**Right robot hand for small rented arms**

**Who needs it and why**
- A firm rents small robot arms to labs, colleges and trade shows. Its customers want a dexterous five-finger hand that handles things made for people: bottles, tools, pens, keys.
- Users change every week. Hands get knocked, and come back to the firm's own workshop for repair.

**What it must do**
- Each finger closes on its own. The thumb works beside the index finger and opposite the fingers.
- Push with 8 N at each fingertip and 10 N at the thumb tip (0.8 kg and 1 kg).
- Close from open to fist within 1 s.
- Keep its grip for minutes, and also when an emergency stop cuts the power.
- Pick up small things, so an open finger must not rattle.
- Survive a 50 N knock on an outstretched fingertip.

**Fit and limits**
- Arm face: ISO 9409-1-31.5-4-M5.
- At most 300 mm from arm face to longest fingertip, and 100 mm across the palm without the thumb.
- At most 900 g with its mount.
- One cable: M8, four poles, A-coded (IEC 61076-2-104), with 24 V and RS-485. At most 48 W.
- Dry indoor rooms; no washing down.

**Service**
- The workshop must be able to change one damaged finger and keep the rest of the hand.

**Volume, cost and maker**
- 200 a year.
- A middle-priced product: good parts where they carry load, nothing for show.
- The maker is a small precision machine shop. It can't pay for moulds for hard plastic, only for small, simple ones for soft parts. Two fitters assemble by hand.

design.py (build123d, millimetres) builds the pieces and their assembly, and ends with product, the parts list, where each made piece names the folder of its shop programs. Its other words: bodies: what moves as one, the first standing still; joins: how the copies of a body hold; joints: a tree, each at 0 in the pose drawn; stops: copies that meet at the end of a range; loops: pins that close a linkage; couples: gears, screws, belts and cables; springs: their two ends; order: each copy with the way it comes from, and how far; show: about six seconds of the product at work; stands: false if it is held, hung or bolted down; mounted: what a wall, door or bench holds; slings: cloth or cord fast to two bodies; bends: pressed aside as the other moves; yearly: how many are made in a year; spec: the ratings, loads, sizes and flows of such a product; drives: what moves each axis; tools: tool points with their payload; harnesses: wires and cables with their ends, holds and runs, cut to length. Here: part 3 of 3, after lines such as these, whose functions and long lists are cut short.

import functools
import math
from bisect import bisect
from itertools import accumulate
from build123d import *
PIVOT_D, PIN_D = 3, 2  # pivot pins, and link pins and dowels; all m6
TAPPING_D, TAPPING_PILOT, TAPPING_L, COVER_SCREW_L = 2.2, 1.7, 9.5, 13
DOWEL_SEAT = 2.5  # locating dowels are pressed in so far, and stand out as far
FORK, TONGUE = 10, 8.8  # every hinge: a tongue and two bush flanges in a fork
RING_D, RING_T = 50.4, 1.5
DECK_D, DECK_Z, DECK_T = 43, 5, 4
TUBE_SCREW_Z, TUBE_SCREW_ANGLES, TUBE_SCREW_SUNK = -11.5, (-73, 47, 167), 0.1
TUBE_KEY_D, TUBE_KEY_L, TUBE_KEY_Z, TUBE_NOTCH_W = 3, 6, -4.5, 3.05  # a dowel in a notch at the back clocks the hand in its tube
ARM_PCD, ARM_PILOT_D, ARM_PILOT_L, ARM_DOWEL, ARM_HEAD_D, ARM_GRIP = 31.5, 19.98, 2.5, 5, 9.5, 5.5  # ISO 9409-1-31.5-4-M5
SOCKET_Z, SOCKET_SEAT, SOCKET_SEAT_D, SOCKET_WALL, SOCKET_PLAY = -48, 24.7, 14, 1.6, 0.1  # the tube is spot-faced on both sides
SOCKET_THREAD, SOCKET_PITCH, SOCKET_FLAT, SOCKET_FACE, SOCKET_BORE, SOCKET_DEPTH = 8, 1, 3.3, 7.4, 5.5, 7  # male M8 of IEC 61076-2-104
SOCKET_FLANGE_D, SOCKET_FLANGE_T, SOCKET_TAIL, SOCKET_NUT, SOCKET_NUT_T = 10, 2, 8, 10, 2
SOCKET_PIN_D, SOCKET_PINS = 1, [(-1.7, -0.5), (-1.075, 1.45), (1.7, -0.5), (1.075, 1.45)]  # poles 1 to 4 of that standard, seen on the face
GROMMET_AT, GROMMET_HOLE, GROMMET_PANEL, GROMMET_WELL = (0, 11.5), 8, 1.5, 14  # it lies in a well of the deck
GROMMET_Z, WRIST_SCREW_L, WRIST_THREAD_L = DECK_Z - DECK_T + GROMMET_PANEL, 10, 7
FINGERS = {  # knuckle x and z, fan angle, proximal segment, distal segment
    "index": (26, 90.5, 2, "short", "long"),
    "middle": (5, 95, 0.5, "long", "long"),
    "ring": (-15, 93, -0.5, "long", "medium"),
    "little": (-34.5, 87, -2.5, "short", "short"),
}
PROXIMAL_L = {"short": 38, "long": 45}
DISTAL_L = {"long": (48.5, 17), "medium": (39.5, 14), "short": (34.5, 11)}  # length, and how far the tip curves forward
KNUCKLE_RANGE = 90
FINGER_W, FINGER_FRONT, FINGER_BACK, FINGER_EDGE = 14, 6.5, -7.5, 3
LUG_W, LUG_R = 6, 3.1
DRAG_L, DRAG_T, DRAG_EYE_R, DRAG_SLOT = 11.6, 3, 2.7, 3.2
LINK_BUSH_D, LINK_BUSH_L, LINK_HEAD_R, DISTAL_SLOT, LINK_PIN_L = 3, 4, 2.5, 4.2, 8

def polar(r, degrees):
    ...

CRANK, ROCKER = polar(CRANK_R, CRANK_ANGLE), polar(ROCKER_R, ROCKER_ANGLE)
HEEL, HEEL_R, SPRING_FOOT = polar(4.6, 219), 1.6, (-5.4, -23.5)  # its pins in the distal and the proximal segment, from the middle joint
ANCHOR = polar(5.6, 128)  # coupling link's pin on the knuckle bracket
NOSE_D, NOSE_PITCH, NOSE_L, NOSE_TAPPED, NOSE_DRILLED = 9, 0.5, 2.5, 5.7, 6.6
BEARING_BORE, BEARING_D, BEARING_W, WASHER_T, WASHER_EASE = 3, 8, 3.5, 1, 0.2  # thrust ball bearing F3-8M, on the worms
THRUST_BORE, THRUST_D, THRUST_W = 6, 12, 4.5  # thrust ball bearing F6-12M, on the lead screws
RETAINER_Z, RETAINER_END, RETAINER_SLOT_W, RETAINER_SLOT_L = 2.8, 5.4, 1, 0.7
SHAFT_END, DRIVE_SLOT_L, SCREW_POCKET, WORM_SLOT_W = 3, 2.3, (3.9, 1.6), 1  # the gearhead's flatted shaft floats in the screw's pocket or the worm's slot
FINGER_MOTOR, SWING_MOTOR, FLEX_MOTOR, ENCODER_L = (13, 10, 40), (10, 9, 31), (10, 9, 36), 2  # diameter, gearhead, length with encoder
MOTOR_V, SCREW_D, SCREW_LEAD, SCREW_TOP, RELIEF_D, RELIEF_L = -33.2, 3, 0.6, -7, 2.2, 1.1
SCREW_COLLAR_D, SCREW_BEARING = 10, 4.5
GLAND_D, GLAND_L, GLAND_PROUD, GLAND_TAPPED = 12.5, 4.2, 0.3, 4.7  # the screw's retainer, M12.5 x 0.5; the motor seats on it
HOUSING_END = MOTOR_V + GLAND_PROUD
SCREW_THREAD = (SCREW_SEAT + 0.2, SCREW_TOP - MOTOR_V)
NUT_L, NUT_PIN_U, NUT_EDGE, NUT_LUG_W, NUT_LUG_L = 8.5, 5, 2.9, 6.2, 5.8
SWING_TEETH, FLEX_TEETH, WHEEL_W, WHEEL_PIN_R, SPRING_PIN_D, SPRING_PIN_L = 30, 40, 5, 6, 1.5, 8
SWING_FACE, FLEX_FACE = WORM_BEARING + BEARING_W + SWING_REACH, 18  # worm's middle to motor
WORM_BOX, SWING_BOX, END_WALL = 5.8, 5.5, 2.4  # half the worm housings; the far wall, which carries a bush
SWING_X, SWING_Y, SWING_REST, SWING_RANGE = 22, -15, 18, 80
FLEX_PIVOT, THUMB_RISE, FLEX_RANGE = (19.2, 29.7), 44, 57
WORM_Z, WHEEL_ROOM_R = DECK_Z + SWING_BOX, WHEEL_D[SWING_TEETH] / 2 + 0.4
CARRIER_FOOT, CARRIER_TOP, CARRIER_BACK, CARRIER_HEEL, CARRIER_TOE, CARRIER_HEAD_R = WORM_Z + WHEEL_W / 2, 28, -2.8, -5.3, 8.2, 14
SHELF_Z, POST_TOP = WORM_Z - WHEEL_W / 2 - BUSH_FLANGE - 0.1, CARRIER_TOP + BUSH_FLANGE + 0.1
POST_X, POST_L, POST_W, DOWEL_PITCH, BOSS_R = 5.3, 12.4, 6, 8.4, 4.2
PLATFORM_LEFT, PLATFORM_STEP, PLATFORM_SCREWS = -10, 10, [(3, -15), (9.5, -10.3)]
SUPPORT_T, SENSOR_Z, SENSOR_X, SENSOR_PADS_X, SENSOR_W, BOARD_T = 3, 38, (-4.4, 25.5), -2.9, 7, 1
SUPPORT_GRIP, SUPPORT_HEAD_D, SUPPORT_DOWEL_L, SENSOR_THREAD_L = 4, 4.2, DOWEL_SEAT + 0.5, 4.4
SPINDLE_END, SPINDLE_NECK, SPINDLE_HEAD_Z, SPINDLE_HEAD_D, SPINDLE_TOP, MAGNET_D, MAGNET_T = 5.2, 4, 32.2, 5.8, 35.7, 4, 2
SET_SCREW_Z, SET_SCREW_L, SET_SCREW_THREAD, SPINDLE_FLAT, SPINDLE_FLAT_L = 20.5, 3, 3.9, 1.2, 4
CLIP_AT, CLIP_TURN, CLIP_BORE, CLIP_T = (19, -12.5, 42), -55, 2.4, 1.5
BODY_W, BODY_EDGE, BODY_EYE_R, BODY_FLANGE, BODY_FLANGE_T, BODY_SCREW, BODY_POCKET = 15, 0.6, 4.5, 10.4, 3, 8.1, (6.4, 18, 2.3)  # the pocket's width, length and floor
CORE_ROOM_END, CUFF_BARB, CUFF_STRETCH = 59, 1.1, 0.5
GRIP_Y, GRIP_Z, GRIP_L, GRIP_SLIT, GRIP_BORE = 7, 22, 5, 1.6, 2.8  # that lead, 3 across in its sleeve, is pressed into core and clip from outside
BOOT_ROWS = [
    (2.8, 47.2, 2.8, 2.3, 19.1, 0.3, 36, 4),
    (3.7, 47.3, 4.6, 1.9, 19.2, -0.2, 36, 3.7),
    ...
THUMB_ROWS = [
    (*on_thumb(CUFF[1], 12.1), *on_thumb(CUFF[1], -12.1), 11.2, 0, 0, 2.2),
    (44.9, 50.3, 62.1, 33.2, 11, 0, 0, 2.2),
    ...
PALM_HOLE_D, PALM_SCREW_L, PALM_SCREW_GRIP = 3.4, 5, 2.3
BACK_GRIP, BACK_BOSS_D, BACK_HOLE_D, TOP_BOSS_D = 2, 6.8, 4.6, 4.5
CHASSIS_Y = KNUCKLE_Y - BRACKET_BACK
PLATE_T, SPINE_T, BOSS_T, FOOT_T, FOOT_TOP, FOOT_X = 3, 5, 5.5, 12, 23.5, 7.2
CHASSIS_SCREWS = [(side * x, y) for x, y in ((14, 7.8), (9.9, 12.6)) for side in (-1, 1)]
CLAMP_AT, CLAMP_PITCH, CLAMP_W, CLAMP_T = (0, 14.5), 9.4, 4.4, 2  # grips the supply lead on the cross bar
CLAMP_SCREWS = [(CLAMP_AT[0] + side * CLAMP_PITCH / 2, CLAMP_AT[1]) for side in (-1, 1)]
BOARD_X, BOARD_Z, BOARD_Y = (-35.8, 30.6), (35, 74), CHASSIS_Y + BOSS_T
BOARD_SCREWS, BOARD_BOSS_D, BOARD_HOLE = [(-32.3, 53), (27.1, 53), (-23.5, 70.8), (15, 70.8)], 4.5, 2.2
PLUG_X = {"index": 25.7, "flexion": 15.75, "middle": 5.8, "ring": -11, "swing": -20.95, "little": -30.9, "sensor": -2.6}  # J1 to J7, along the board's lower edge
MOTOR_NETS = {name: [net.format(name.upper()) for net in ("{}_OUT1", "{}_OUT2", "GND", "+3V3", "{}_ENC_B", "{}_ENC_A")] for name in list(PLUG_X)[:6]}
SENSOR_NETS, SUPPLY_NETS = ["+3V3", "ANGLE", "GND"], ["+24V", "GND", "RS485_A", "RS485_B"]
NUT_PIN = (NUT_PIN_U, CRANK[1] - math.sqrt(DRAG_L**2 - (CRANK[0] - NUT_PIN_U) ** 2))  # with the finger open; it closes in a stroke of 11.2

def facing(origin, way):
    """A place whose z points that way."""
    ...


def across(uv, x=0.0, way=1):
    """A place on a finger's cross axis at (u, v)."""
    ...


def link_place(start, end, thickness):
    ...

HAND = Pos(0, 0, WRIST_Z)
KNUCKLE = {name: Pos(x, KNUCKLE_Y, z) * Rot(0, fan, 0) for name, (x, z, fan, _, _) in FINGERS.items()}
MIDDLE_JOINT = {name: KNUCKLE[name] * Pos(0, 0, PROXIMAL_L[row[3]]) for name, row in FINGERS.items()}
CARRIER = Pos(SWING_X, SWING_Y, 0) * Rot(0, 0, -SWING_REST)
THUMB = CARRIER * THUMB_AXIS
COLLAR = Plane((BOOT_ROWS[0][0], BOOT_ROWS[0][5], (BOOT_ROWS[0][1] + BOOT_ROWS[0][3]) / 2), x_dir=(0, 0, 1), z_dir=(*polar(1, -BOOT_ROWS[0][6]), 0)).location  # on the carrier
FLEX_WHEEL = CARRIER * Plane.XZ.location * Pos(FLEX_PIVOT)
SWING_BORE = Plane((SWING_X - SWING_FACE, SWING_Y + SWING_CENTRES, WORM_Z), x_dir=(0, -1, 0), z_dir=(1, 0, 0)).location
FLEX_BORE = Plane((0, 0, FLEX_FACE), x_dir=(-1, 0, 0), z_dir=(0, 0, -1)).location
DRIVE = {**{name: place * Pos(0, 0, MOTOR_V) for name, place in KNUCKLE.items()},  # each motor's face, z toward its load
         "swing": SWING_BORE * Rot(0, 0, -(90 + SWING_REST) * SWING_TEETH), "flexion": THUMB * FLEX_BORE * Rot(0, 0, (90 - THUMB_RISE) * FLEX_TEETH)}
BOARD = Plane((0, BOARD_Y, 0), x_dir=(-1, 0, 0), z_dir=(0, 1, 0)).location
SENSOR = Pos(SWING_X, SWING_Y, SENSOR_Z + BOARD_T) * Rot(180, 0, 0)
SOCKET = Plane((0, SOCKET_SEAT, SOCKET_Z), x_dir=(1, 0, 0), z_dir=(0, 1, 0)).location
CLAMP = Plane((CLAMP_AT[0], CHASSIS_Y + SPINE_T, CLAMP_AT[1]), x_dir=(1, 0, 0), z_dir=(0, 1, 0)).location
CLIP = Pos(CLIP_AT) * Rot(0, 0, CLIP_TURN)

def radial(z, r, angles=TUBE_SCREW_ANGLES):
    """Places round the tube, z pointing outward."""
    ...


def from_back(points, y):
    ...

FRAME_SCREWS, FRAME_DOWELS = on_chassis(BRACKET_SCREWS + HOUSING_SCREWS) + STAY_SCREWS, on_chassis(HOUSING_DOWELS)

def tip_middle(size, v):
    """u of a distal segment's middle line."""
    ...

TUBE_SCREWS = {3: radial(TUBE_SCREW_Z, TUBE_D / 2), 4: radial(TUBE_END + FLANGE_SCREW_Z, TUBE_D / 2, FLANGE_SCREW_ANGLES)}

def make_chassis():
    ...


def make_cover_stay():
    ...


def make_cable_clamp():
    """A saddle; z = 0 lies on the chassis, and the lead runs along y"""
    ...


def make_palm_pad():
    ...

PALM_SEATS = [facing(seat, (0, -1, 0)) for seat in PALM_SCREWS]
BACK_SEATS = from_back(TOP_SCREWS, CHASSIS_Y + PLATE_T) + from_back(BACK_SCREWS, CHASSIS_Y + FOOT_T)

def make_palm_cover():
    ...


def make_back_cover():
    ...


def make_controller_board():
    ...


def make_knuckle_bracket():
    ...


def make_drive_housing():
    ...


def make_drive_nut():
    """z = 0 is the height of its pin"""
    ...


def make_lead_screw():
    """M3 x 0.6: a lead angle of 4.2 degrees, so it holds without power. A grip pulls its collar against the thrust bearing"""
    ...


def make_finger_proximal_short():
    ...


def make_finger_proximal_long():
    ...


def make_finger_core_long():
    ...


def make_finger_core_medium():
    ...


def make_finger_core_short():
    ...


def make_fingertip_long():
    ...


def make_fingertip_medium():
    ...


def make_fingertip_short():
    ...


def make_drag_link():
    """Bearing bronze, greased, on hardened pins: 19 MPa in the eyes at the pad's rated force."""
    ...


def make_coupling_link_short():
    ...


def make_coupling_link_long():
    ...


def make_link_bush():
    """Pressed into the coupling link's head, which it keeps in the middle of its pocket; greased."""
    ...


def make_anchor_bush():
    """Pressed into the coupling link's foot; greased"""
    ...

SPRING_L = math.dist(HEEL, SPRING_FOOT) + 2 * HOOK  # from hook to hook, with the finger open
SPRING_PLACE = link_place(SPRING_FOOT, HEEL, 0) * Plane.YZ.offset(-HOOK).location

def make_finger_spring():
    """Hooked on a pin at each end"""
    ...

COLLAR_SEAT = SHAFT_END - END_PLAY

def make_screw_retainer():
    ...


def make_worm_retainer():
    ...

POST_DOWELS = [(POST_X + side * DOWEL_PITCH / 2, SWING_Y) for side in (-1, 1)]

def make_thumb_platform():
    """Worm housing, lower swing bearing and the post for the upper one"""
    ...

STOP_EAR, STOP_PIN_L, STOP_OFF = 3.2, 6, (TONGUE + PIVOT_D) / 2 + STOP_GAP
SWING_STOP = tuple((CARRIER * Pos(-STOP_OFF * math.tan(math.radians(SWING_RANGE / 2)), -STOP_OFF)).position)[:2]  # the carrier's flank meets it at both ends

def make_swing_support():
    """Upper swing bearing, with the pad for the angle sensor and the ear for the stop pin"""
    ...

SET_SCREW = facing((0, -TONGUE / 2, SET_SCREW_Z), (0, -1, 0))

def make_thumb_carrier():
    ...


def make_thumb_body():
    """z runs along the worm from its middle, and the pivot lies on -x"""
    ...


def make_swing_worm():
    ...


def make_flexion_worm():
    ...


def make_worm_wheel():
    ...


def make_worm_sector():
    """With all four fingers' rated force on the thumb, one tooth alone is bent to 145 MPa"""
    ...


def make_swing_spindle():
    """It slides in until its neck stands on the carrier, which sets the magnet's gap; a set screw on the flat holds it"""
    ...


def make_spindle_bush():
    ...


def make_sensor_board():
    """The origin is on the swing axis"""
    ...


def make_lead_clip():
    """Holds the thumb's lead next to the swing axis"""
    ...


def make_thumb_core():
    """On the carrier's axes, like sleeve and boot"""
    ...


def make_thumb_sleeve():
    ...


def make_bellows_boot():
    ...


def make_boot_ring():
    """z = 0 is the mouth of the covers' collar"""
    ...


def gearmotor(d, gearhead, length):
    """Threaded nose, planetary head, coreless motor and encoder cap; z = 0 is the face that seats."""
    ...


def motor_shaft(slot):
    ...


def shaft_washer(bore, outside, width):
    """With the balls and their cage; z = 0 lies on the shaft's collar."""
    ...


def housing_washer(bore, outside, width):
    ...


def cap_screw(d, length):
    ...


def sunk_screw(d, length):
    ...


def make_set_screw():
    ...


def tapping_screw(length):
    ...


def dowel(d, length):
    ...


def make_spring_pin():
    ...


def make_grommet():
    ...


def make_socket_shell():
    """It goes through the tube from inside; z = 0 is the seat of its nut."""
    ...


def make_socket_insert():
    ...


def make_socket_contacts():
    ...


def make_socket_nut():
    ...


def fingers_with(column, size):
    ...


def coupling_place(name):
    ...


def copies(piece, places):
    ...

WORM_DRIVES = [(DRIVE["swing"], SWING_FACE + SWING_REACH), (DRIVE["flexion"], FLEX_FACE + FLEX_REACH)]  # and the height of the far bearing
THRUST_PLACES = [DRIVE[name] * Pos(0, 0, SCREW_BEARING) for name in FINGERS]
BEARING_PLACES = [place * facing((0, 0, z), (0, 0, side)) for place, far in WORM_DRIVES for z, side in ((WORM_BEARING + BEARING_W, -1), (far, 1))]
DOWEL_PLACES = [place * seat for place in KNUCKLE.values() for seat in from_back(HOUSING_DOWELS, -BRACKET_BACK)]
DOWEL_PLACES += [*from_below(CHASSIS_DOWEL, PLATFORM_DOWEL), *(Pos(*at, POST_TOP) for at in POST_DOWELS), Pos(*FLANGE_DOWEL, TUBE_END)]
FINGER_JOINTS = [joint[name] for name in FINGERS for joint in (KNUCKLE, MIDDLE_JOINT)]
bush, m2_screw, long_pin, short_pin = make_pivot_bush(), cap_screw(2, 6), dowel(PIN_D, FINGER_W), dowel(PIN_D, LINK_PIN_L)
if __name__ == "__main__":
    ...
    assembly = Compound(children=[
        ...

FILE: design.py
        *copies(sunk_screw(3, 6), [place * Pos(0, 0, -TUBE_SCREW_SUNK) for place in TUBE_SCREWS[3]]),  # Tube screw, thread lock
        *copies(sunk_screw(4, 10), [place * Pos(0, 0, -TUBE_SCREW_SUNK) for place in TUBE_SCREWS[4]]),  # Flange screw, thread lock
        *copies(dowel(TUBE_KEY_D, TUBE_KEY_L), radial(TUBE_KEY_Z, RING_D / 2 - TUBE_KEY_L, [90])),  # Tube key
        HAND * SOCKET * make_socket_shell(),  # Socket shell-1
        HAND * SOCKET * make_socket_insert(),  # Socket insert-1
        HAND * SOCKET * make_socket_contacts(),  # Socket contacts-1
        HAND * SOCKET * make_socket_nut(),  # Socket nut-1
        HAND * Pos(*GROMMET_AT, GROMMET_Z) * make_grommet(),  # Grommet-1
        HAND * make_chassis(),  # Chassis-1
        *copies(cap_screw(3, WRIST_SCREW_L), [facing((x, y, DECK_Z - DECK_T), (0, 0, -1)) for x, y in CHASSIS_SCREWS + PLATFORM_SCREWS]),  # Wrist screw, thread lock
        HAND * make_cover_stay(),  # Cover stay-1
        *copies(m2_screw, from_back(FRAME_SCREWS, CHASSIS_Y + PLATE_T)),  # Frame screw, thread lock
        HAND * BOARD * make_controller_board(),  # Controller board-1
        *copies(m2_screw, from_back(BOARD_SCREWS, BOARD_Y + BOARD_T)),  # Board screw, thread lock

        HAND * CLAMP * make_cable_clamp(),  # Cable clamp-1
        *copies(m2_screw, from_back(CLAMP_SCREWS, CHASSIS_Y + SPINE_T + CLAMP_T)),  # Clamp screw, thread lock
        HAND * make_palm_cover(),  # Palm cover-1
        HAND * make_palm_pad(),  # Palm pad-1
        HAND * make_back_cover(),  # Back cover-1
        *copies(cap_screw(1.6, PALM_SCREW_L), [seat * Pos(0, 0, PALM_SCREW_GRIP) for seat in PALM_SEATS]),  # Palm screw, thread lock
        *copies(tapping_screw(COVER_SCREW_L), [seat * Pos(0, 0, BACK_GRIP) for seat in BACK_SEATS[:2]]),  # Cover screw
        *copies(m2_screw, [seat * Pos(0, 0, BACK_GRIP) for seat in BACK_SEATS[2:]]),  # Back screw, thread lock
        *copies(make_knuckle_bracket(), KNUCKLE.values()),  # Knuckle bracket
        *copies(make_drive_housing(), KNUCKLE.values()),  # Drive housing
        *copies(dowel(PIN_D, 2 * DOWEL_SEAT), [place * Pos(0, 0, -DOWEL_SEAT) for place in DOWEL_PLACES]),  # Locating dowel
        *copies(gearmotor(*FINGER_MOTOR), [DRIVE[name] for name in FINGERS]),  # Finger motor
        *copies(motor_shaft(SCREW_POCKET[1]), [DRIVE[name] for name in FINGERS]),  # Finger motor shaft
        *copies(make_lead_screw(), [DRIVE[name] for name in FINGERS]),  # Lead screw
        *copies(make_screw_retainer(), [DRIVE[name] for name in FINGERS]),  # Screw retainer
        *copies(housing_washer(THRUST_BORE, THRUST_D, THRUST_W), THRUST_PLACES),  # Screw bearing housing washer
        *copies(shaft_washer(THRUST_BORE, THRUST_D, THRUST_W), THRUST_PLACES),  # Screw bearing shaft washer
        *copies(housing_washer(BEARING_BORE, BEARING_D, BEARING_W), BEARING_PLACES),  # Bearing housing washer
        *copies(shaft_washer(BEARING_BORE, BEARING_D, BEARING_W), BEARING_PLACES),  # Bearing shaft washer
        *copies(make_drive_nut(), [place * Pos(0, 0, NUT_PIN[1]) for place in KNUCKLE.values()]),  # Drive nut
        *copies(make_drag_link(), [place * link_place(NUT_PIN, CRANK, DRAG_T) for place in KNUCKLE.values()]),  # Drag link
        *copies(dowel(PIVOT_D, LUG_W), [place * across(at, -LUG_W / 2) for place in KNUCKLE.values() for at in (CRANK, NUT_PIN)]),  # Drag pin
        *copies(make_finger_proximal_short(), [KNUCKLE[name] for name in fingers_with(3, "short")]),  # Finger proximal short
        *copies(make_finger_proximal_long(), [KNUCKLE[name] for name in fingers_with(3, "long")]),  # Finger proximal long
        *copies(make_coupling_link_short(), map(coupling_place, fingers_with(3, "short"))),  # Coupling link short
        *copies(make_coupling_link_long(), map(coupling_place, fingers_with(3, "long"))),  # Coupling link long
        *copies(make_finger_core_long(), [MIDDLE_JOINT[name] for name in fingers_with(4, "long")]),  # Finger core long
        *copies(make_fingertip_long(), [MIDDLE_JOINT[name] for name in fingers_with(4, "long")]),  # Fingertip long
        HAND * MIDDLE_JOINT["ring"] * make_finger_core_medium(),  # Finger core medium-1
        HAND * MIDDLE_JOINT["ring"] * make_fingertip_medium(),  # Fingertip medium-1
        HAND * MIDDLE_JOINT["little"] * make_finger_core_short(),  # Finger core short-1
        HAND * MIDDLE_JOINT["little"] * make_fingertip_short(),  # Fingertip short-1
        *copies(bush, [joint * across((0, 0), side * TONGUE / 2, side) for joint in FINGER_JOINTS for side in (-1, 1)]),  # Pivot bush
        *copies(dowel(PIVOT_D, FINGER_W), [joint * across((0, 0), -FINGER_W / 2) for joint in FINGER_JOINTS]),  # Pivot pin
        *copies(long_pin, [place * across(ANCHOR, -FINGER_W / 2) for place in KNUCKLE.values()]),  # Anchor pin
        *copies(short_pin, [place * across(ROCKER, -LINK_PIN_L / 2) for place in MIDDLE_JOINT.values()]),  # Link pin
        *copies(make_link_bush(), [place * across(ROCKER, -LINK_BUSH_L / 2) for place in MIDDLE_JOINT.values()]),  # Link bush
        *copies(make_anchor_bush(), [place * across(ANCHOR, -LINK_BUSH_L / 2) for place in KNUCKLE.values()]),  # Anchor bush
        *copies(make_finger_spring(), [place * SPRING_PLACE for place in MIDDLE_JOINT.values()]),  # Finger spring
        *copies(make_spring_pin(), [place * across(at, SPRING_PIN_L / 2) for place in MIDDLE_JOINT.values() for at in (SPRING_FOOT, HEEL)]),  # Hook pin
        HAND * make_thumb_platform(),  # Thumb platform-1
        HAND * DRIVE["swing"] * gearmotor(*SWING_MOTOR),  # Swing motor-1
        HAND * DRIVE["swing"] * motor_shaft(WORM_SLOT_W),  # Swing motor shaft-1
        HAND * DRIVE["flexion"] * gearmotor(*FLEX_MOTOR),  # Flexion motor-1
        HAND * DRIVE["flexion"] * motor_shaft(WORM_SLOT_W),  # Flexion motor shaft-1
        *copies(make_worm_retainer(), [place for place, _ in WORM_DRIVES]),  # Worm retainer
        HAND * DRIVE["swing"] * make_swing_worm(),  # Swing worm-1
        HAND * CARRIER * Pos(0, 0, WORM_Z) * make_worm_wheel(),  # Worm wheel-1
        HAND * FLEX_WHEEL * make_worm_sector(),  # Worm sector-1
        HAND * CARRIER * Pos(WHEEL_PIN_R, 0, CARRIER_FOOT + SPRING_PIN_L / 2) * make_spring_pin(),  # Spring pin-1
        HAND * CARRIER * make_thumb_carrier(),  # Thumb carrier-1
        HAND * CARRIER * make_swing_spindle(),  # Swing spindle-1
        HAND * CARRIER * SET_SCREW * Pos(0, 0, SPINDLE_FLAT + SET_SCREW_L - TONGUE / 2) * make_set_screw(),  # Set screw, thread lock-1
        HAND * CARRIER * Pos(0, 0, SPINDLE_TOP - MAGNET_T) * dowel(MAGNET_D, MAGNET_T),  # Encoder magnet-1
        HAND * make_swing_support(),  # Swing support-1
        HAND * Pos(*SWING_STOP, POST_TOP + SUPPORT_T - STOP_PIN_L) * dowel(PIVOT_D, STOP_PIN_L),  # Stop pin-1
        *copies(bush, [CARRIER * Pos(0, 0, SHELF_Z)]),  # Pivot bush
        HAND * CARRIER * facing((0, 0, POST_TOP), (0, 0, -1)) * make_spindle_bush(),  # Spindle bush-1
        HAND * Pos(POST_X, SWING_Y, POST_TOP + SUPPORT_GRIP) * cap_screw(2, 8),  # Support screw, thread lock-1
        HAND * SENSOR * make_sensor_board(),  # Sensor board-1
        HAND * make_lead_clip(),  # Lead clip-1
        *copies(m2_screw, [Pos(*at, SENSOR_Z + BOARD_T + CLIP_T) for at in POST_DOWELS]),  # Sensor screw, thread lock
        HAND * FLEX_WHEEL * Pos(WHEEL_PIN_R, 0, SPRING_PIN_L / 2) * make_spring_pin(),  # Spring pin-2
        HAND * FLEX_WHEEL * Pos(0, 0, -FINGER_W / 2) * dowel(PIVOT_D, FINGER_W),  # Thumb pin-1
        *copies(bush, [FLEX_WHEEL * facing((0, 0, side * FORK / 2), (0, 0, -side)) for side in (-1, 1)]),  # Pivot bush
        *copies(bush, [place * Pos(0, 0, far + BEARING_W + END_WALL) for place, far in WORM_DRIVES]),  # Pivot bush
        HAND * THUMB * make_thumb_body(),  # Thumb body-1
        HAND * DRIVE["flexion"] * make_flexion_worm(),  # Flexion worm-1
        HAND * CARRIER * make_thumb_core(),  # Thumb core-1
        *copies(tapping_screw(TAPPING_L), [THUMB * facing((x, 0, FLEX_FACE - BODY_FLANGE_T), (0, 0, -1)) for x in (-BODY_SCREW, BODY_SCREW)]),  # Tapping screw
        HAND * CARRIER * make_thumb_sleeve(),  # Thumb sleeve-1
        HAND * CARRIER * make_bellows_boot(),  # Bellows boot-1
        HAND * CARRIER * COLLAR * make_boot_ring(),  # Boot ring-1
    ])

# ================================================================ product
def of(piece, *numbers):
    return [f"{piece}-{number}" for number in numbers]


def made(name, material, finish):
    return name, {"folder": name.lower().replace(" ", "_"), "material": material, "finish": finish}


def hardened_pin(d, length, finish="ground steel"):
    return {"bought": f"hardened dowel pin {d} m6 x {length}, steel, ISO 8734", "material": "hardened steel, 60 HRC", "finish": finish, "grams": round(0.0062 * d * d * length, 2)}


def thread(male, d, pitch, start, end):
    return [{"male": male, "d": d, "pitch": pitch, "from": [0, 0, start], "to": [0, 0, end]}]


def spot(place, *point):
    """A point of a place, in the product's frame."""
    return [round(v, 4) for v in (HAND * place * Pos(*point or (0, 0, 0))).position]


def way(place, *direction):
    return [round(v, 6) for v in (place * Pos(*direction)).position - place.position]


def put(names, place, direction, travel):
    return {"put": [names] if isinstance(names, str) else names, "from": way(place, *direction), "travel": travel}


def hinge(name, on, moves, place, span=None):
    """A hinge about the z of a place."""
    return {"name": name, "type": "hinge", "on": on, "moves": moves, "at": spot(place), "axis": way(place, 0, 0, 1), **({"range": span} if span else {})}


PALM = Location()
ALUMINIUM, STRONG_ALUMINIUM, BRONZE = "aluminium 6061-T6", "aluminium 7075-T6", "phosphor bronze"
BLACK_METAL, BLACK_NYLON, BLACK_RUBBER = "#303134 anodised", "#303133 plastic", "#2c2d2e rubber"
# Gearheads of two stages pass 80%. Winding, motor's torque for each A, lasting and limited current:
FINGER_UNIT = "coreless planetary gear motor 13 mm, 24 V, 4.3 W, 18:1, 1380 rpm no load, 0.035 N m, with encoder"  # 15 ohm, 9 mN m, 0.27 and 0.9 A
SWING_UNIT = "coreless planetary gear motor 10 mm, 24 V, 1.4 W, 42:1, 590 rpm no load, 0.030 N m, with encoder"  # 58 ohm, 9 mN m, 0.10 and 0.35 A
FLEX_UNIT = "coreless planetary gear motor 10 mm, 24 V, 2.5 W, 36:1, 690 rpm no load, 0.043 N m, with encoder"  # 30 ohm, 9 mN m, 0.17 and 0.5 A
BEARING_UNIT = "thrust ball bearing F3-8M, 3 x 8 x 3.5, grooved, static 590 N"
THRUST_UNIT = "thrust ball bearing F6-12M, 6 x 12 x 4.5, grooved, static 1590 N"
SOCKET_UNIT = "circular connector M8 A, 4 pins, male, panel, rear mount, with wires, 30 V, 3 A"
NOSE_THREAD = thread(True, NOSE_D, NOSE_PITCH, 0, NOSE_L)  # set in thread lock, as is the socket's nut

pieces = {
    **dict(made(name, ALUMINIUM, "aluminium") for name in ("Wrist plate", "Chassis", "Cover stay", "Thumb platform", "Swing support", "Boot ring")),
    **dict(made(name, ALUMINIUM, BLACK_METAL) for name in ("Wrist tube", "Arm flange", "Drive housing", "Finger proximal short", "Finger proximal long", *(f"Finger core {size}" for size in DISTAL_L))),
    **dict([made("Knuckle bracket", STRONG_ALUMINIUM, "#404144 anodised"), made("Thumb carrier", STRONG_ALUMINIUM, "aluminium"), made("Thumb body", STRONG_ALUMINIUM, "aluminium")]),
    **dict(made(name, BRONZE, "bronze") for name in ("Anchor bush", "Pivot bush", "Spindle bush", "Worm wheel", "Worm sector", "Screw retainer", "Worm retainer")),
    **dict(made(name, "stainless steel 303", "stainless steel") for name in ("Link bush", "Swing spindle")),
    **dict(made(name, "alloy steel 42CrMo4", "steel") for name in ("Lead screw", "Swing worm", "Flexion worm")),  # bar as sold, quenched and tempered to 30 HRC, the worms' threads then hardened to 52; greased, and run in with nut or wheel
    **dict(made(name, "stainless steel 304", "stainless steel") for name in ("Coupling link short", "Coupling link long")),
    **dict(made(name, BRONZE, "#4c4c4e blackened") for name in ("Drag link", "Drive nut")),
    **dict([made("Finger spring", "spring steel", "blackened steel")]),
    **dict(made(name, "PA12", BLACK_NYLON) for name in ("Palm cover", "Back cover", "Thumb core", "Lead clip", "Cable clamp")),
    **dict(made(name, "silicone", BLACK_RUBBER) for name in ("Thumb sleeve", "Bellows boot", *(f"Fingertip {size}" for size in DISTAL_L))),
    **dict([made("Palm pad", "rubber NBR", BLACK_RUBBER), made("Controller board", "FR4", "green"), made("Sensor board", "FR4", "green")]),
    "Finger motor": {"bought": FINGER_UNIT, "material": "steel", "finish": "nickel", "grams": 29, "threads": NOSE_THREAD},
    "Finger motor shaft": {"bought": FINGER_UNIT, "material": "steel", "finish": "steel", "grams": 0.4},
    "Swing motor": {"bought": SWING_UNIT, "material": "steel", "finish": "nickel", "grams": 14, "threads": NOSE_THREAD},
    "Swing motor shaft": {"bought": SWING_UNIT, "material": "steel", "finish": "steel", "grams": 0.4},
    "Flexion motor": {"bought": FLEX_UNIT, "material": "steel", "finish": "nickel", "grams": 16.5, "threads": NOSE_THREAD},
    "Flexion motor shaft": {"bought": FLEX_UNIT, "material": "steel", "finish": "steel", "grams": 0.4},
    "Bearing housing washer": {"bought": BEARING_UNIT, "material": "bearing steel", "finish": "steel", "grams": 0.3},
    "Bearing shaft washer": {"bought": BEARING_UNIT, "material": "bearing steel", "finish": "steel", "grams": 0.6},
    "Screw bearing housing washer": {"bought": THRUST_UNIT, "material": "bearing steel", "finish": "steel", "grams": 0.7},
    "Screw bearing shaft washer": {"bought": THRUST_UNIT, "material": "bearing steel", "finish": "steel", "grams": 1.5},
    "Socket shell": {"bought": SOCKET_UNIT, "material": "brass, nickel plated", "finish": "nickel", "grams": 3.7, "threads": thread(True, SOCKET_THREAD, SOCKET_PITCH, -SOCKET_WALL, SOCKET_FACE)},
    "Socket insert": {"bought": SOCKET_UNIT, "material": "pa66", "finish": "black plastic", "grams": 0.2},
    "Socket contacts": {"bought": SOCKET_UNIT, "material": "brass, gold plated", "finish": "gold", "grams": 0.4},
    "Socket nut": {"bought": "panel nut M8 x 1, 10 across flats, 2 thick", "material": "brass, nickel plated", "finish": "nickel", "grams": 0.7, "threads": thread(False, SOCKET_THREAD, SOCKET_PITCH, 0, SOCKET_NUT_T)},
    "Grommet": {"bought": "rubber grommet for an 8 mm hole, 8 x 5, 1.5 mm panel", "material": "rubber", "finish": "black rubber", "grams": 0.5, "flexible": True},
    "Encoder magnet": {"bought": "disc magnet 4 x 2, N35, diametrically magnetised", "material": "NdFeB", "finish": "nickel", "grams": 0.19},
    **{name: {"bought": "slotted spring pin ISO 8752 1.5 x 8, heavy duty, 1.58 kN", "material": "spring steel", "finish": "blackened steel", "grams": 0.07} for name in ("Spring pin", "Hook pin")},
    "Tube screw, thread lock": {"bought": "ISO10642 M3x6", "finish": "stainless steel"},
    "Flange screw, thread lock": {"bought": "ISO10642 M4x10", "finish": "stainless steel"},
    "Set screw, thread lock": {"bought": "ISO4026 M3x3"},
    "Wrist screw, thread lock": {"bought": "ISO4762 M3x10"},
    "Frame screw, thread lock": {"bought": "ISO4762 M2x6"},
    "Board screw, thread lock": {"bought": "ISO4762 M2x6"},
    "Clamp screw, thread lock": {"bought": "ISO4762 M2x6"},
    "Back screw, thread lock": {"bought": "ISO4762 M2x6", "finish": "blackened steel"},
    "Support screw, thread lock": {"bought": "ISO4762 M2x8"},
    "Sensor screw, thread lock": {"bought": "ISO4762 M2x6"},
    "Palm screw, thread lock": {"bought": "ISO4762 M1.6x5", "finish": "blackened steel"},
    "Tapping screw": {"bought": "TAPPING 2.2x9.5", "finish": "blackened steel"},
    "Cover screw": {"bought": "TAPPING 2.2x13", "finish": "blackened steel"},
    "Pivot pin": hardened_pin(PIVOT_D, FINGER_W, "blackened steel"),
    "Anchor pin": hardened_pin(PIN_D, FINGER_W, "blackened steel"),
    "Link pin": hardened_pin(PIN_D, LINK_PIN_L),
    "Drag pin": hardened_pin(PIVOT_D, LUG_W),  # a stock length, 2 under the standard's shortest
    "Thumb pin": hardened_pin(PIVOT_D, FINGER_W),
    "Locating dowel": {"bought": "ISO2338 2x5"},
    "Stop pin": {"bought": "ISO2338 3x6"},
    "Tube key": {"bought": "ISO2338 3x6"},
}
pieces["Lead screw"]["threads"] = thread(True, SCREW_D, SCREW_LEAD, *SCREW_THREAD)
pieces["Drive nut"]["threads"] = thread(False, SCREW_D, SCREW_LEAD, NUT_EDGE - NUT_L, NUT_EDGE)
pieces["Screw retainer"]["threads"] = thread(True, GLAND_D, NOSE_PITCH, 0, GLAND_L) + thread(False, NOSE_D, NOSE_PITCH, 0, COLLAR_SEAT)
pieces["Drive housing"]["threads"] = thread(False, GLAND_D, NOSE_PITCH, HOUSING_END, HOUSING_END + GLAND_TAPPED)
pieces["Worm retainer"]["threads"] = thread(True, NOSE_D, NOSE_PITCH, RETAINER_Z, RETAINER_END)
for piece, mouth in (("Thumb platform", SWING_BORE), ("Thumb body", FLEX_BORE)):
    pieces[piece]["threads"] = [{"male": False, "d": NOSE_D, "pitch": NOSE_PITCH, "from": list(mouth.position), "to": list((mouth * Pos(0, 0, NOSE_TAPPED)).position)}]
bodies, joins, joints, loops, couples, stops, springs, drives, order = {"palm": ["Wrist plate-1"]}, [], [], [], [], [], [], [], []
FINGER_FORCE, THUMB_FORCE = 8, 10
pads = [("Thumb sleeve-1", spot(CARRIER, THUMB_ROWS[6][0], 0, THUMB_ROWS[6][1]), way(THUMB, 1, 0, 0), THUMB_FORCE)]


def add_drive(name, kind, bearings, shaft, retainer, motor, output):
    """A lead screw or worm with its thrust bearings (number, and the end that each goes on from), retainer and gearmotor; gives the steps that fit them."""
    place = DRIVE[name]
    bodies[f"{name} shaft"] = [shaft, output, *of(f"{kind} shaft washer", *bearings)]
    order.append({"group": f"{name} shaft", "steps": [{"put": [shaft]}, *(put([f"{kind} shaft washer-{k}", f"{kind} housing washer-{k}"], place, (0, 0, side), 25) for k, side in bearings.items())]})
    return [put(f"@{name} shaft", place, (0, 0, -1), 50), put(retainer, place, (0, 0, -1), 25), put([motor, output], place, (0, 0, -1), 25)]


def add_finger(name, n):
    knuckle, middle, (near, far) = KNUCKLE[name], MIDDLE_JOINT[name], FINGERS[name][3:]
    segment, coupling = (f"{piece} {near}-{fingers_with(3, near).index(name) + 1}" for piece in ("Finger proximal", "Coupling link"))
    core, tip = (f"{piece} {far}-{fingers_with(4, far).index(name) + 1}" for piece in ("Finger core", "Fingertip"))
    bracket, housing, nut, drag, screw, motor, output, anchor, link_pin, link_bush, anchor_bush, spring = (f"{piece}-{n}" for piece in (
        "Knuckle bracket", "Drive housing", "Drive nut", "Drag link", "Lead screw", "Finger motor", "Finger motor shaft", "Anchor pin", "Link pin", "Link bush", "Anchor bush", "Finger spring"))
    (knuckle_pin, middle_pin), (crank_pin, nut_pin), (foot_pin, heel_pin), dowels = (of(piece, 2 * n - 1, 2 * n) for piece in ("Pivot pin", "Drag pin", "Hook pin", "Locating dowel"))
    bushes = of("Pivot bush", *range(4 * n - 3, 4 * n + 1))
    bodies.update({f"{name} proximal": [segment, *bushes[:2], crank_pin, middle_pin, foot_pin, spring], f"{name} distal": [core, tip, *bushes[2:], link_pin, heel_pin],
                   f"{name} coupling link": [coupling, link_bush, anchor_bush], f"{name} drag link": [drag], f"{name} nut": [nut, nut_pin]})
    joins.append([tip, core, "overmould"])
    springs.append({"copy": spring, "from": [f"{name} proximal", spot(middle * SPRING_PLACE)], "to": [f"{name} distal", spot(middle * SPRING_PLACE, 0, 0, SPRING_L)]})
    pad_v = DISTAL_L[far][0] - 9
    pads.append((tip, spot(middle, 0, -tip_middle(far, pad_v) - 6.8, pad_v), way(middle, 0, 1, 0), FINGER_FORCE))
    for seat, held in ((segment, [*bushes[:2], crank_pin, middle_pin, foot_pin]), (core, [*bushes[2:], link_pin, heel_pin]), (bracket, [knuckle_pin, anchor]),
                       (nut, [nut_pin]), (housing, dowels), (coupling, [link_bush, anchor_bush])):
        joins.extend([piece, seat, "press"] for piece in held)
    joints.extend([
        hinge(f"{name} knuckle", "palm", f"{name} proximal", knuckle * across((0, 0)), [0, KNUCKLE_RANGE]),
        hinge(f"{name} middle joint", f"{name} proximal", f"{name} distal", middle * across((0, 0))),
        hinge(f"{name} anchor", "palm", f"{name} coupling link", knuckle * across(ANCHOR)),
        hinge(f"{name} crank", f"{name} proximal", f"{name} drag link", knuckle * across(CRANK)),
        {"name": f"{name} nut", "type": "slide", "on": "palm", "moves": f"{name} nut", "at": spot(knuckle, 0, 0, NUT_PIN[1]), "axis": way(knuckle, 0, 0, -1)},
        hinge(f"{name} screw", "palm", f"{name} shaft", DRIVE[name] * Pos(0, 0, SCREW_BEARING)),
    ])
    for first, second, place in ((f"{name} coupling link", f"{name} distal", middle * across(ROCKER)), (f"{name} drag link", f"{name} nut", knuckle * across(NUT_PIN))):
        loops.append({"between": [first, second], "at": spot(place), "axis": way(place, 0, 0, 1)})
    couples.append({"follows": f"{name} screw", "drive": f"{name} nut", "ratio": 360 / SCREW_LEAD, "between": [screw, nut]})  # it is the screw that drives the nut
    stops.extend({"joint": f"{name} knuckle", "at": end, "between": [segment, bracket]} for end in (0, KNUCKLE_RANGE))  # the encoder is zeroed at the first
    drives.append({"joint": f"{name} knuckle", "by": [motor, output], "rated": 0.42, "peak": 1.4, "speed": 110})
    left, right, down = (-1, 0, 0), (1, 0, 0), (0, 0, -1)
    *fitting, motor_fitting = add_drive(name, "Screw bearing", {n: 1}, screw, f"Screw retainer-{n}", motor, output)
    order.extend([
        {"group": f"{name} nut", "steps": [{"put": [nut]}, put(drag, knuckle, (0, -1, 0), 12), put(nut_pin, knuckle, right, 12)]},
        {"group": f"{name} drive", "steps": [  # a driver in the screw's pocket winds the nut in, before the motor covers it
            {"put": [housing]}, put(dowels, knuckle, (0, 1, 0), 8), *fitting, put(f"@{name} nut", knuckle, (0, 0, 1), 15), motor_fitting]},
        {"group": f"{name} link", "steps": [{"put": [coupling]}, put([link_bush, anchor_bush], middle, left, 8)]},
        {"group": f"{name} tip", "steps": [  # the rubber comes out of its mould on the core
            {"put": [core]}, put(tip, middle, (0, 0, 1), 50), put(bushes[2], middle, left, 8), put(bushes[3], middle, right, 8), put(f"@{name} link", middle, (0, -1, 0), 15), put(link_pin, middle, right, 15),
            put(spring, middle * SPRING_PLACE, down, 10), put(heel_pin, middle, right, 15)]},
        {"group": f"{name} finger", "steps": [
            {"put": [segment]}, put(bushes[0], knuckle, left, 8), put(bushes[1], knuckle, right, 8),
            put(f"@{name} tip", knuckle, (0, (ANCHOR[0] - ROCKER[0]) / PROXIMAL_L[near], 1), 65), put(middle_pin, middle, right, 18),
            put(bracket, knuckle, down, 25), put([knuckle_pin, anchor], knuckle, right, 18), put(f"@{name} drive", knuckle, down, 30), put(crank_pin, knuckle, right, 15),
            put(foot_pin, middle, right, 18)]},  # the spring is drawn down to this pin with a hook, through the open back
    ])


for count, finger in enumerate(FINGERS, 1):
    add_finger(finger, count)

bodies["thumb carrier"] = ["Thumb carrier-1", "Worm wheel-1", "Worm sector-1", *of("Spring pin", 1, 2), "Swing spindle-1", "Set screw, thread lock-1", "Encoder magnet-1", "Thumb pin-1"]
bodies["thumb"] = ["Thumb body-1", "Flexion motor-1", "Worm retainer-2", *of("Bearing housing washer", 3, 4), *of("Pivot bush", 18, 19, 21), "Thumb core-1", *of("Tapping screw", 1, 2), "Thumb sleeve-1"]
for holder, pressed in (("Spring pin-1", ["Thumb carrier-1", "Worm wheel-1"]), ("Spring pin-2", ["Thumb carrier-1", "Worm sector-1"]), ("Thumb carrier-1", ["Thumb pin-1"]),
                        ("Thumb platform-1", [*of("Pivot bush", 17, 20), *of("Locating dowel", 10, 11, 12)]), ("Chassis-1", ["Locating dowel-9"]), ("Swing support-1", ["Spindle bush-1", "Stop pin-1"]),
                        ("Thumb body-1", of("Pivot bush", 18, 19, 21)), ("Wrist plate-1", ["Tube key-1"]), ("Arm flange-1", ["Locating dowel-13"])):
    joins.extend([piece, holder, "press"] for piece in pressed)
joins += [["Encoder magnet-1", "Swing spindle-1", "glue"], ["Palm pad-1", "Palm cover-1", "glue"], ["Bellows boot-1", "Palm cover-1", "snap"], ["Grommet-1", "Wrist plate-1", "snap"],
          ["Bellows boot-1", "Thumb core-1", "snap"], ["Thumb sleeve-1", "Thumb core-1", "snap"],
          ["Boot ring-1", "Bellows boot-1", "glue"]]  # with silicone adhesive; both covers then clamp the neck on it
joints += [
    hinge("thumb swing", "palm", "thumb carrier", CARRIER * facing((0, 0, FLEX_PIVOT[1]), (0, 0, -1)), [0, SWING_RANGE]),
    hinge("thumb flexion", "thumb carrier", "thumb", FLEX_WHEEL, [0, FLEX_RANGE]),
    hinge("swing worm", "palm", "swing shaft", DRIVE["swing"] * Pos(0, 0, SWING_FACE)),
    hinge("flexion worm", "thumb", "flexion shaft", DRIVE["flexion"] * Pos(0, 0, FLEX_FACE)),
]
# It is each worm that drives its joint
couples += [{"follows": "swing worm", "drive": "thumb swing", "ratio": -SWING_TEETH, "between": ["Swing worm-1", "Worm wheel-1"]},
            {"follows": "flexion worm", "drive": "thumb flexion", "ratio": -FLEX_TEETH, "between": ["Flexion worm-1", "Worm sector-1"]}]
stops += [{"joint": "thumb swing", "at": end, "between": ["Thumb carrier-1", "Stop pin-1"]} for end in (0, SWING_RANGE)]
stops += [{"joint": "thumb flexion", "at": end, "between": ["Thumb body-1", "Thumb carrier-1"]} for end in (0, FLEX_RANGE)]
# Swing 30 mN m lasting and 106 at the controller's limit, flexion 43 and 130, at 30% in the worms and their bushes
drives += [{"joint": "thumb swing", "by": ["Swing motor-1", "Swing motor shaft-1"], "rated": 0.27, "peak": 0.95, "speed": 115},
           {"joint": "thumb flexion", "by": ["Flexion motor-1", "Flexion motor shaft-1"], "rated": 0.51, "peak": 1.55, "speed": 100}]

ABOVE, BELOW, FRONT, BEHIND = (0, 0, 1), (0, 0, -1), (0, -1, 0), (0, 1, 0)
BOOT_WAY = [(15, 0, -4), (21, 2, 13), (9, 0, 9), (8, 2, 14), (9, -2, 9), (23, 0, 14)]  # turned square to the thumb, and off over it
swing_fitting = add_drive("swing", "Bearing", {1: -1, 2: 1}, "Swing worm-1", "Worm retainer-1", "Swing motor-1", "Swing motor shaft-1")
flexion_fitting = add_drive("flexion", "Bearing", {3: -1, 4: 1}, "Flexion worm-1", "Worm retainer-2", "Flexion motor-1", "Flexion motor shaft-1")
order += [
    {"group": "thumb", "steps": [
        {"put": ["Thumb body-1"]},
        *({"put": [name], "path": [way(FLEX_WHEEL, 0, 0, 3 * side), way(THUMB, -15, 0, 0)]} for name, side in (("Pivot bush-18", 1), ("Pivot bush-19", -1))),
        put("Pivot bush-21", THUMB, BELOW, 8), *flexion_fitting, put("Thumb core-1", THUMB, ABOVE, 40), put(of("Tapping screw", 1, 2), THUMB, BELOW, 40)]},
    {"group": "carrier", "steps": [
        {"put": ["Thumb carrier-1"]}, put("Spring pin-1", CARRIER, BELOW, 10), put("Worm wheel-1", CARRIER, BELOW, 10), put("Worm sector-1", CARRIER, (1, 0, 0), 25), put("Spring pin-2", CARRIER, FRONT, 12)]},
    {"group": "thumb base", "steps": [  # each worm is turned by its motor until the teeth meet
        {"put": ["Thumb platform-1"]}, put("Locating dowel-10", PALM, BELOW, 8),
        put(["Pivot bush-17", *of("Locating dowel", 11, 12)], PALM, ABOVE, 30), put("Pivot bush-20", SWING_BORE, ABOVE, 8), *swing_fitting, put("@carrier", PALM, FRONT, 25),
        {"group": "support", "steps": [{"put": ["Swing support-1"]}, put(["Spindle bush-1", "Stop pin-1"], PALM, BELOW, 8)]}, put("@support", PALM, ABOVE, 20), put("Support screw, thread lock-1", PALM, ABOVE, 20),
        put("Swing spindle-1", PALM, ABOVE, 40), put("Set screw, thread lock-1", CARRIER, FRONT, 10), put("Encoder magnet-1", PALM, ABOVE, 10),
        put("Sensor board-1", PALM, ABOVE, 10), put("Lead clip-1", PALM, ABOVE, 10), put(of("Sensor screw, thread lock", 1, 2), PALM, ABOVE, 12),
        put("@thumb", THUMB, (1, 0, 0), 30), put("Thumb pin-1", CARRIER, FRONT, 20)]},
    {"put": ["Wrist plate-1"]},
    put("Tube key-1", PALM, BEHIND, 10),  # pressed until the ram meets the ring
    put("Grommet-1", PALM, ABOVE, 12),  # it is folded on its way through the hole
    put("@thumb base", PALM, ABOVE, 15),
    put(of("Wrist screw, thread lock", 5, 6), PALM, BELOW, 30),
    {"group": "chassis", "steps": [
        {"put": ["Chassis-1"]}, put("Locating dowel-9", PALM, BELOW, 8),
        *(step for k, name in enumerate(FINGERS) for step in (put(f"@{name} finger", PALM, FRONT, 40), put(of("Frame screw, thread lock", *range(4 * k + 1, 4 * k + 5)), PALM, BEHIND, 15))),
        put("Cover stay-1", PALM, FRONT, 30), put(of("Frame screw, thread lock", 17, 18), PALM, BEHIND, 15)]},
    {"put": ["@chassis"], "path": [[0, 0, 5], [0, 60, 0]]},
    put(of("Wrist screw, thread lock", 1, 2, 3, 4), PALM, BELOW, 30),
    put("Controller board-1", PALM, BEHIND, 15),
    put(of("Board screw, thread lock", 1, 2, 3, 4), PALM, BEHIND, 15),
    put("Cable clamp-1", PALM, BEHIND, 15),
    put(of("Clamp screw, thread lock", 1, 2), PALM, BEHIND, 15),
    {"group": "boot", "steps": [{"put": ["Bellows boot-1"]}, put("Boot ring-1", CARRIER, (*polar(-1, -BOOT_ROWS[0][6]), 0), 8)]},
    {"put": ["@boot"], "turn": {"at": spot(CARRIER, 12, 14, 48), "axis": way(CARRIER, 0, -1, 2), "angle": 30}, "path": [way(CARRIER, *move) for move in BOOT_WAY]},
    put("Thumb sleeve-1", THUMB, ABOVE, 70),
    put("Palm cover-1", PALM, FRONT, 45),
    put(of("Palm screw, thread lock", 1, 2), PALM, FRONT, 15),
    put("Palm pad-1", PALM, FRONT, 15),
    put("Back cover-1", PALM, BEHIND, 35),
    put([*of("Cover screw", 1, 2), *of("Back screw, thread lock", 1, 2)], PALM, BEHIND, 25),
    put("Wrist tube-1", PALM, BELOW, 20),
    *(put(f"Tube screw, thread lock-{k}", place, ABOVE, 10) for k, place in enumerate(TUBE_SCREWS[3], 1)),
    # The socket hangs on its own wires and is put out through the wall from the tube's open end; with its nut off, the tube comes away again
    {"put": ["Socket shell-1", "Socket insert-1", "Socket contacts-1"], "path": [[0, -15, 0], [0, 0, -35]]},
    put("Socket nut-1", PALM, BEHIND, 12),
    {"group": "flange", "steps": [{"put": ["Arm flange-1"]}, put("Locating dowel-13", PALM, ABOVE, 15)]},
    put("@flange", PALM, BELOW, 15),
    *(put(f"Flange screw, thread lock-{k}", place, ABOVE, 15) for k, place in enumerate(TUBE_SCREWS[4], 1)),
]

# Electrics
# +24V  from the host through the M8 socket and J8: 24 V, 2 A at most; fuse 2.5 A, series diode, clamp.
# VM    the same behind the diode: six H-bridges U1 to U6 reach the motors through PTCs F2 to F7 and J1 to J6. The controller reads all six
#       currents, holds their means by PWM at 100 kHz (finger 0.9 A, flexion 0.5, swing 0.35), and shares out the supply's 2 A. The choppers trip only above that.
# +3V3  from converter U7, 0.6 A: microcontroller, RS-485, the six motor encoders (J1 to J6) and the swing sensor (J7).
# Bus   RS-485 on the socket's other two poles. There are no brakes or fans: screws and worms lock themselves.
# Stop  the host's emergency stop cuts the 24 V. A grip ends with the motor switched off; the controller also halts on a silent bus,
#       and on the heat that it works out from each current. Should it fail to, the PTC opens within seconds.
FINE_WIRE, LEAD_PITCH, LEAD_TURN, LAID_AFTER = "AWG30 silicone", 0.85, {"ring": 45}, "Board screw, thread lock-1"
MOTOR_WIRES = [("red", 0.9), ("black", 0.9), ("green", 0.01), ("orange", 0.01), ("yellow", 0.01), ("white", 0.01)]
LEAD_WAYS = {  # free length, and where the fitter leads it; a finger's lead has slack for half a turn round its motor
    "index": (40, [(26, 7, 16), (29, 8, 11), (25, 12.5, 11), (24.5, 13.5, 18), (25.7, 13, 27)]),
    "middle": (34, [(4, 8, 24), (0.5, 13, 23), (-3, 17, 23), (0, 17.5, 27.5), (4.5, 15, 28)]),
    "ring": (40, [(-22, 5, 20.5), (-27.5, 7, 23.5), (-24, 8, 28.5), (-18.5, 11.5, 26), (-12.5, 13, 28)]),
    "little": (40, [(-33, 8, 15), (-29, 12.5, 12.5), (-25, 16.5, 16), (-29.5, 15, 24)]),
    "swing": (39, [(-29, 1.5, 9.5), (-25, 7, 11.5), (-22, 14, 22)]),
    "flexion": (70, [(15, -6, 38), (14, -3, 28), (10, -1, 19.5), (4.5, 6, 19.8), (4, 14, 21.5), (9, 16, 25.5), (15, 14, 28)]),  # from its clip on
    "sensor": (55, [(-2.5, -13.5, 28), (-1, -8, 19.8), (-1, 1, 19.8), (-1, 8, 22), (-2.5, 13.5, 27)]),
}


def to_plug(name):
    length, points = LEAD_WAYS[name]
    return [length, *(spot(PALM, *point) for point in points), "plug"]


def plug(reference):
    return {"board": "Controller board-1", "ref": reference, "keyed": "the leads are numbered in the order of their sockets"}  # the six motor plugs are alike


def side_exit(name):
    """A finger motor's wires leave the side of its encoder cap, wherever its nose thread seats, and are laid round it toward the back.

    The four drives are alike: the little finger takes one whose wires leave at the back or the front, the index one whose wires don't face the thumb's carrier"""
    d, _, length = FINGER_MOTOR
    return DRIVE[name] * Rot(0, 0, LEAD_TURN.get(name, 0)) * Pos(0, d / 2 - 1, ENCODER_L / 2 - length) * Rot(90, 0, 0)


def motor_lead(name, motor, place, row):
    """The six wires that a gearmotor comes with, and their plug; they leave against the z of that place."""
    end = {"on": motor, "by": "lead", "at": spot(place), "out": way(place, *BELOW), "row": row, "pitch": LEAD_PITCH}
    return {"name": f"{name.capitalize()} drive", "after": LAID_AFTER, "ends": {"motor": end, "plug": plug(f"J{list(PLUG_X).index(name) + 1}")}, "runs": [["motor", *to_plug(name)]],
            "wires": [[net, f"motor.{pin}", f"plug.{pin}", f"{FINE_WIRE} {colour}", amps] for pin, (net, (colour, amps)) in enumerate(zip(MOTOR_NETS[name], MOTOR_WIRES), 1)]}


harnesses = [
    *(motor_lead(name, f"Finger motor-{n}", side_exit(name), way(side_exit(name), -1, 0, 0)) for n, name in enumerate(FINGERS, 1)),
    motor_lead("swing", "Swing motor-1", DRIVE["swing"] * Pos(0, 0, -SWING_MOTOR[2]), BEHIND),
    {**motor_lead("flexion", "Flexion motor-1", DRIVE["flexion"] * Pos(0, 0, -FLEX_MOTOR[2]), way(THUMB, 1, 0, 0)),  # back along the motor, in a loop past both thumb axes, and through the chassis
     # The wires are laid in the core's open slot and pressed into its grip from outside, before boot and sleeve go on
     "holds": {"core": {"by": "Thumb core-1", "at": spot(THUMB, 0, GRIP_Y, GRIP_Z), "along": way(THUMB, *BELOW)},
               "clip": {"by": "Lead clip-1", "at": spot(CLIP), "along": way(CLIP, -1, 0, 0)}},
     "runs": [["motor", 45, spot(THUMB, 0, 3.5, CORE_ROOM_END - 2), spot(THUMB, 0, GRIP_Y, 48), "core"],
              {"via": ["core", 62, spot(THUMB, -1, 9, 12), spot(THUMB, -11, 9.5, 4), spot(CARRIER, 8, 2, 40), "clip", *to_plug("flexion")], "cover": "sleeve"}]},
    {"name": "Swing sensor", "after": LAID_AFTER, "ends": {"sensor": {"board": "Sensor board-1", "ref": "J1", "out": BELOW}, "plug": plug("J7")}, "runs": [["sensor", *to_plug("sensor")]],
     "wires": [[net, f"sensor.{pin}", f"plug.{pin}", f"{FINE_WIRE} {colour}", 0.02] for pin, (net, colour) in enumerate(zip(SENSOR_NETS, ("orange", "white", "green")), 1)]},
    {"name": "Supply", "after": LAID_AFTER,
     "ends": {"plug": {"board": "Controller board-1", "ref": "J8", "fitted_in_place": True},  # the crimped wires pass the grommet, then click into the housing
              "socket": {"on": "Socket contacts-1", "by": "lead", "at": spot(SOCKET, 0, 0, -SOCKET_TAIL), "out": way(SOCKET, *BELOW),
                         "pins": {str(pin): spot(SOCKET, x, y, -SOCKET_TAIL) for pin, (x, y) in enumerate(SOCKET_PINS, 1)}}},
     "holds": {"clamp": {"by": "Cable clamp-1", "at": spot(CLAMP, 0, 0, CLIP_BORE / 2), "along": BELOW, "after": "Clamp screw, thread lock-1"}},
     "runs": [["plug", 20, "clamp"], {"via": ["clamp", 125, *(spot(PALM, *point) for point in ((*GROMMET_AT, 2), (8, 4, -16), (8, -12, -26), (-10, -12, -36), (0, -4, -48))), "socket"], "cover": "twisted"}],
     "wires": [[net, f"plug.{pin}", f"socket.{pole}", f"AWG24 PTFE {colour}", amps]  # poles and colours of IEC 61076-2-104
               for pin, (net, (pole, colour, amps)) in enumerate(zip(SUPPLY_NETS, ((1, "brown", 2), (3, "blue", 2), (2, "white", 0.05), (4, "black", 0.05))), 1)]},
]


def closed(angle, *names):
    return {f"{name} knuckle": angle for name in names or FINGERS}


product = {
    "name": "Dexterous five-finger robot hand",
    "yearly": 200,
    "pieces": pieces,
    "bodies": bodies,
    "joins": joins,
    "joints": joints,
    "stops": stops,
    "loops": loops,
    "couples": couples,
    "springs": springs,
    "slings": [["Bellows boot-1", "palm", "thumb"]],  # fast to both, it folds as the thumb moves
    "bends": [["Bellows boot-1", "Fingertip long-1"]],  # in a fist the index finger comes to rest on its folds
    "drives": drives,
    "order": order,
    "harnesses": harnesses,
    "show": [
        {"move": {"thumb swing": 69}, "seconds": 0.8},
        {"move": {"thumb flexion": 10.5, **closed(46, "index")}, "seconds": 0.9},
        {"move": {"thumb flexion": 0, "thumb swing": SWING_RANGE, **closed(0)}, "seconds": 0.7},
        {"move": {"thumb flexion": 10, **closed(38)}, "seconds": 0.8},
        {"move": {"thumb flexion": 0, "thumb swing": 0, **closed(10)}, "seconds": 0.8},
        {"move": {"thumb flexion": 34, **closed(KNUCKLE_RANGE)}, "seconds": 0.9},
        {"move": {"thumb swing": 44}, "seconds": 0.5},
        {"move": {"thumb swing": 0}, "seconds": 0.4},
        {"move": {"thumb flexion": 0, **closed(0)}, "seconds": 0.8},
    ],
    "tools": [{"on": tip, "at": at, "payload_kg": newtons / 10} for tip, at, _, newtons in pads],  # each pad's rated force, as a mass
    "stands": False,
    "mounted": ["Arm flange-1"],
    "spec": {"grams": 670, "volts": 24, "watts": 48,
             "mates": [["Arm flange-1", f"PCD {ARM_PCD}"]],
             "loads": [{"on": tip, "at": at, "way": push, "newtons": newtons} for tip, at, push, newtons in pads]},
}
